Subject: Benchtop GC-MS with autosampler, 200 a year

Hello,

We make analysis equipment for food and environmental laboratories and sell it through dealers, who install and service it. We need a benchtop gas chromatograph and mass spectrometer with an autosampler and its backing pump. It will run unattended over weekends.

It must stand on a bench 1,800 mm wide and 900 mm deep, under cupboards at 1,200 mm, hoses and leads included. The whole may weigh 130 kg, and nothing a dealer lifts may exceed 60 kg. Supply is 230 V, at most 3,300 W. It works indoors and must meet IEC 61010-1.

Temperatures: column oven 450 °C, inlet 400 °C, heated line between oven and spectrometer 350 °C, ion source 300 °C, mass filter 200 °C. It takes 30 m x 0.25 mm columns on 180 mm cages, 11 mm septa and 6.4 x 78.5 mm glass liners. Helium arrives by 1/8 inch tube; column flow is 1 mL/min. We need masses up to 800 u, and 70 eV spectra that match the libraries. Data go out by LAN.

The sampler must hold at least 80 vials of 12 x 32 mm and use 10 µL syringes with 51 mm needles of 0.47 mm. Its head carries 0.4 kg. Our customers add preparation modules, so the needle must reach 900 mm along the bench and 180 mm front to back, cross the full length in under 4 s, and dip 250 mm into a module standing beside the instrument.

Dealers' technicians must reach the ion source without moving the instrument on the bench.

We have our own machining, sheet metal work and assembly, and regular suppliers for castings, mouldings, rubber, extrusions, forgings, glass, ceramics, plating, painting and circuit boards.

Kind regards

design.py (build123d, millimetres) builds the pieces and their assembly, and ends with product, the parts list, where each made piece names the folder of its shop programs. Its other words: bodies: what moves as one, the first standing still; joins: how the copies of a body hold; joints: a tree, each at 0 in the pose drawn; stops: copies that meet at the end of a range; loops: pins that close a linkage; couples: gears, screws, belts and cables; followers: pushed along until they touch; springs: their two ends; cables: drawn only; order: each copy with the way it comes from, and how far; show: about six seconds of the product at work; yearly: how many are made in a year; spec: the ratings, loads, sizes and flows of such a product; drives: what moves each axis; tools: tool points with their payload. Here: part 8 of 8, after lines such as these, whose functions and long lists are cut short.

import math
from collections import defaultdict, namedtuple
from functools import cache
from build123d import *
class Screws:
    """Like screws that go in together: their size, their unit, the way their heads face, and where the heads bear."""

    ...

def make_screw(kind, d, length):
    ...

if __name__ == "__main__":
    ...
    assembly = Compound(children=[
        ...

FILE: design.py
        *[place * make_screw("Button", 3, 4) for place in Screws.places["Button screw M3x4"]],  # Button screw M3x4
        *[place * make_screw("Button", 3, 5) for place in Screws.places["Button screw M3x5"]],  # Button screw M3x5
        *[place * make_screw("Button", 3, 6) for place in Screws.places["Button screw M3x6"]],  # Button screw M3x6
        *[place * make_screw("Button", 3, 8) for place in Screws.places["Button screw M3x8"]],  # Button screw M3x8
        *[place * make_screw("Button", 3, 10) for place in Screws.places["Button screw M3x10"]],  # Button screw M3x10
        *[place * make_screw("Button", 3, 25) for place in Screws.places["Button screw M3x25"]],  # Button screw M3x25
        *[place * make_screw("Button", 4, 6) for place in Screws.places["Button screw M4x6"]],  # Button screw M4x6
        *[place * make_screw("Button", 4, 8) for place in Screws.places["Button screw M4x8"]],  # Button screw M4x8
        *[place * make_screw("Button", 4, 10) for place in Screws.places["Button screw M4x10"]],  # Button screw M4x10
        *[place * make_screw("Button", 5, 8) for place in Screws.places["Button screw M5x8"]],  # Button screw M5x8
        *[place * make_screw("Button", 5, 10) for place in Screws.places["Button screw M5x10"]],  # Button screw M5x10
        *[place * make_screw("Button", 5, 16) for place in Screws.places["Button screw M5x16"]],  # Button screw M5x16
        *[place * make_screw("Button", 5, 25) for place in Screws.places["Button screw M5x25"]],  # Button screw M5x25
        *[place * make_screw("Button", 5, 30) for place in Screws.places["Button screw M5x30"]],  # Button screw M5x30
        *[place * make_screw("Cap", 2.5, 5) for place in Screws.places["Cap screw M2.5x5"]],  # Cap screw M2.5x5
        *[place * make_screw("Cap", 2.5, 8) for place in Screws.places["Cap screw M2.5x8"]],  # Cap screw M2.5x8
        *[place * make_screw("Cap", 2.5, 12) for place in Screws.places["Cap screw M2.5x12"]],  # Cap screw M2.5x12
        *[place * make_screw("Cap", 2.5, 16) for place in Screws.places["Cap screw M2.5x16"]],  # Cap screw M2.5x16
        *[place * make_screw("Cap", 3, 4) for place in Screws.places["Cap screw M3x4"]],  # Cap screw M3x4
        *[place * make_screw("Cap", 3, 6) for place in Screws.places["Cap screw M3x6"]],  # Cap screw M3x6
        *[place * make_screw("Cap", 3, 8) for place in Screws.places["Cap screw M3x8"]],  # Cap screw M3x8
        *[place * make_screw("Cap", 3, 10) for place in Screws.places["Cap screw M3x10"]],  # Cap screw M3x10
        *[place * make_screw("Cap", 3, 16) for place in Screws.places["Cap screw M3x16"]],  # Cap screw M3x16
        *[place * make_screw("Cap", 3, 30) for place in Screws.places["Cap screw M3x30"]],  # Cap screw M3x30
        *[place * make_screw("Cap", 4, 8) for place in Screws.places["Cap screw M4x8"]],  # Cap screw M4x8
        *[place * make_screw("Cap", 4, 14) for place in Screws.places["Cap screw M4x14"]],  # Cap screw M4x14
        *[place * make_screw("Cap", 4, 16) for place in Screws.places["Cap screw M4x16"]],  # Cap screw M4x16
        *[place * make_screw("Cap", 4, 20) for place in Screws.places["Cap screw M4x20"]],  # Cap screw M4x20
        *[place * make_screw("Cap", 4, 50) for place in Screws.places["Cap screw M4x50"]],  # Cap screw M4x50
        *[place * make_screw("Cap", 5, 16) for place in Screws.places["Cap screw M5x16"]],  # Cap screw M5x16
        *[place * make_screw("Cap", 6, 25) for place in Screws.places["Cap screw M6x25"]],  # Cap screw M6x25
        *[place * make_screw("Cap", 8, 35) for place in Screws.places["Cap screw M8x35"]],  # Cap screw M8x35
        *[place * make_screw("Countersunk", 3, 6) for place in Screws.places["Countersunk screw M3x6"]],  # Countersunk screw M3x6
        *[place * make_screw("Countersunk", 3, 8) for place in Screws.places["Countersunk screw M3x8"]],  # Countersunk screw M3x8

        *[place * make_screw("Countersunk", 4, 12) for place in Screws.places["Countersunk screw M4x12"]],  # Countersunk screw M4x12
        *[place * make_screw("Countersunk", 4, 16) for place in Screws.places["Countersunk screw M4x16"]],  # Countersunk screw M4x16
        *[place * make_screw("Set", 3, 3) for place in Screws.places["Set screw M3x3"]],  # Set screw M3x3
        *[place * make_screw("Set", 3, 5) for place in Screws.places["Set screw M3x5"]],  # Set screw M3x5
        *[place * make_screw("Set", 3, 6) for place in Screws.places["Set screw M3x6"]],  # Set screw M3x6
        *[place * make_screw("Set", 3, 8) for place in Screws.places["Set screw M3x8"]],  # Set screw M3x8
        *[place * make_screw("Set", 3, 16) for place in Screws.places["Set screw M3x16"]],  # Set screw M3x16
        *[place * make_screw("Set", 4, 4) for place in Screws.places["Set screw M4x4"]],  # Set screw M4x4
        *[place * make_screw("Set", 4, 6) for place in Screws.places["Set screw M4x6"]],  # Set screw M4x6
        *[place * make_screw("Tapping", 2.9, 9.5) for place in Screws.places["Tapping screw 2.9x9.5"]],  # Tapping screw 2.9x9.5
        *[place * make_screw("Tapping", 2.9, 13) for place in Screws.places["Tapping screw 2.9x13"]],  # Tapping screw 2.9x13
        *[place * make_screw("Tapping", 4.2, 9.5) for place in Screws.places["Tapping screw 4.2x9.5"]],  # Tapping screw 4.2x9.5
        *[place * make_screw("Tapping", 4.2, 13) for place in Screws.places["Tapping screw 4.2x13"]],  # Tapping screw 4.2x13
    ])
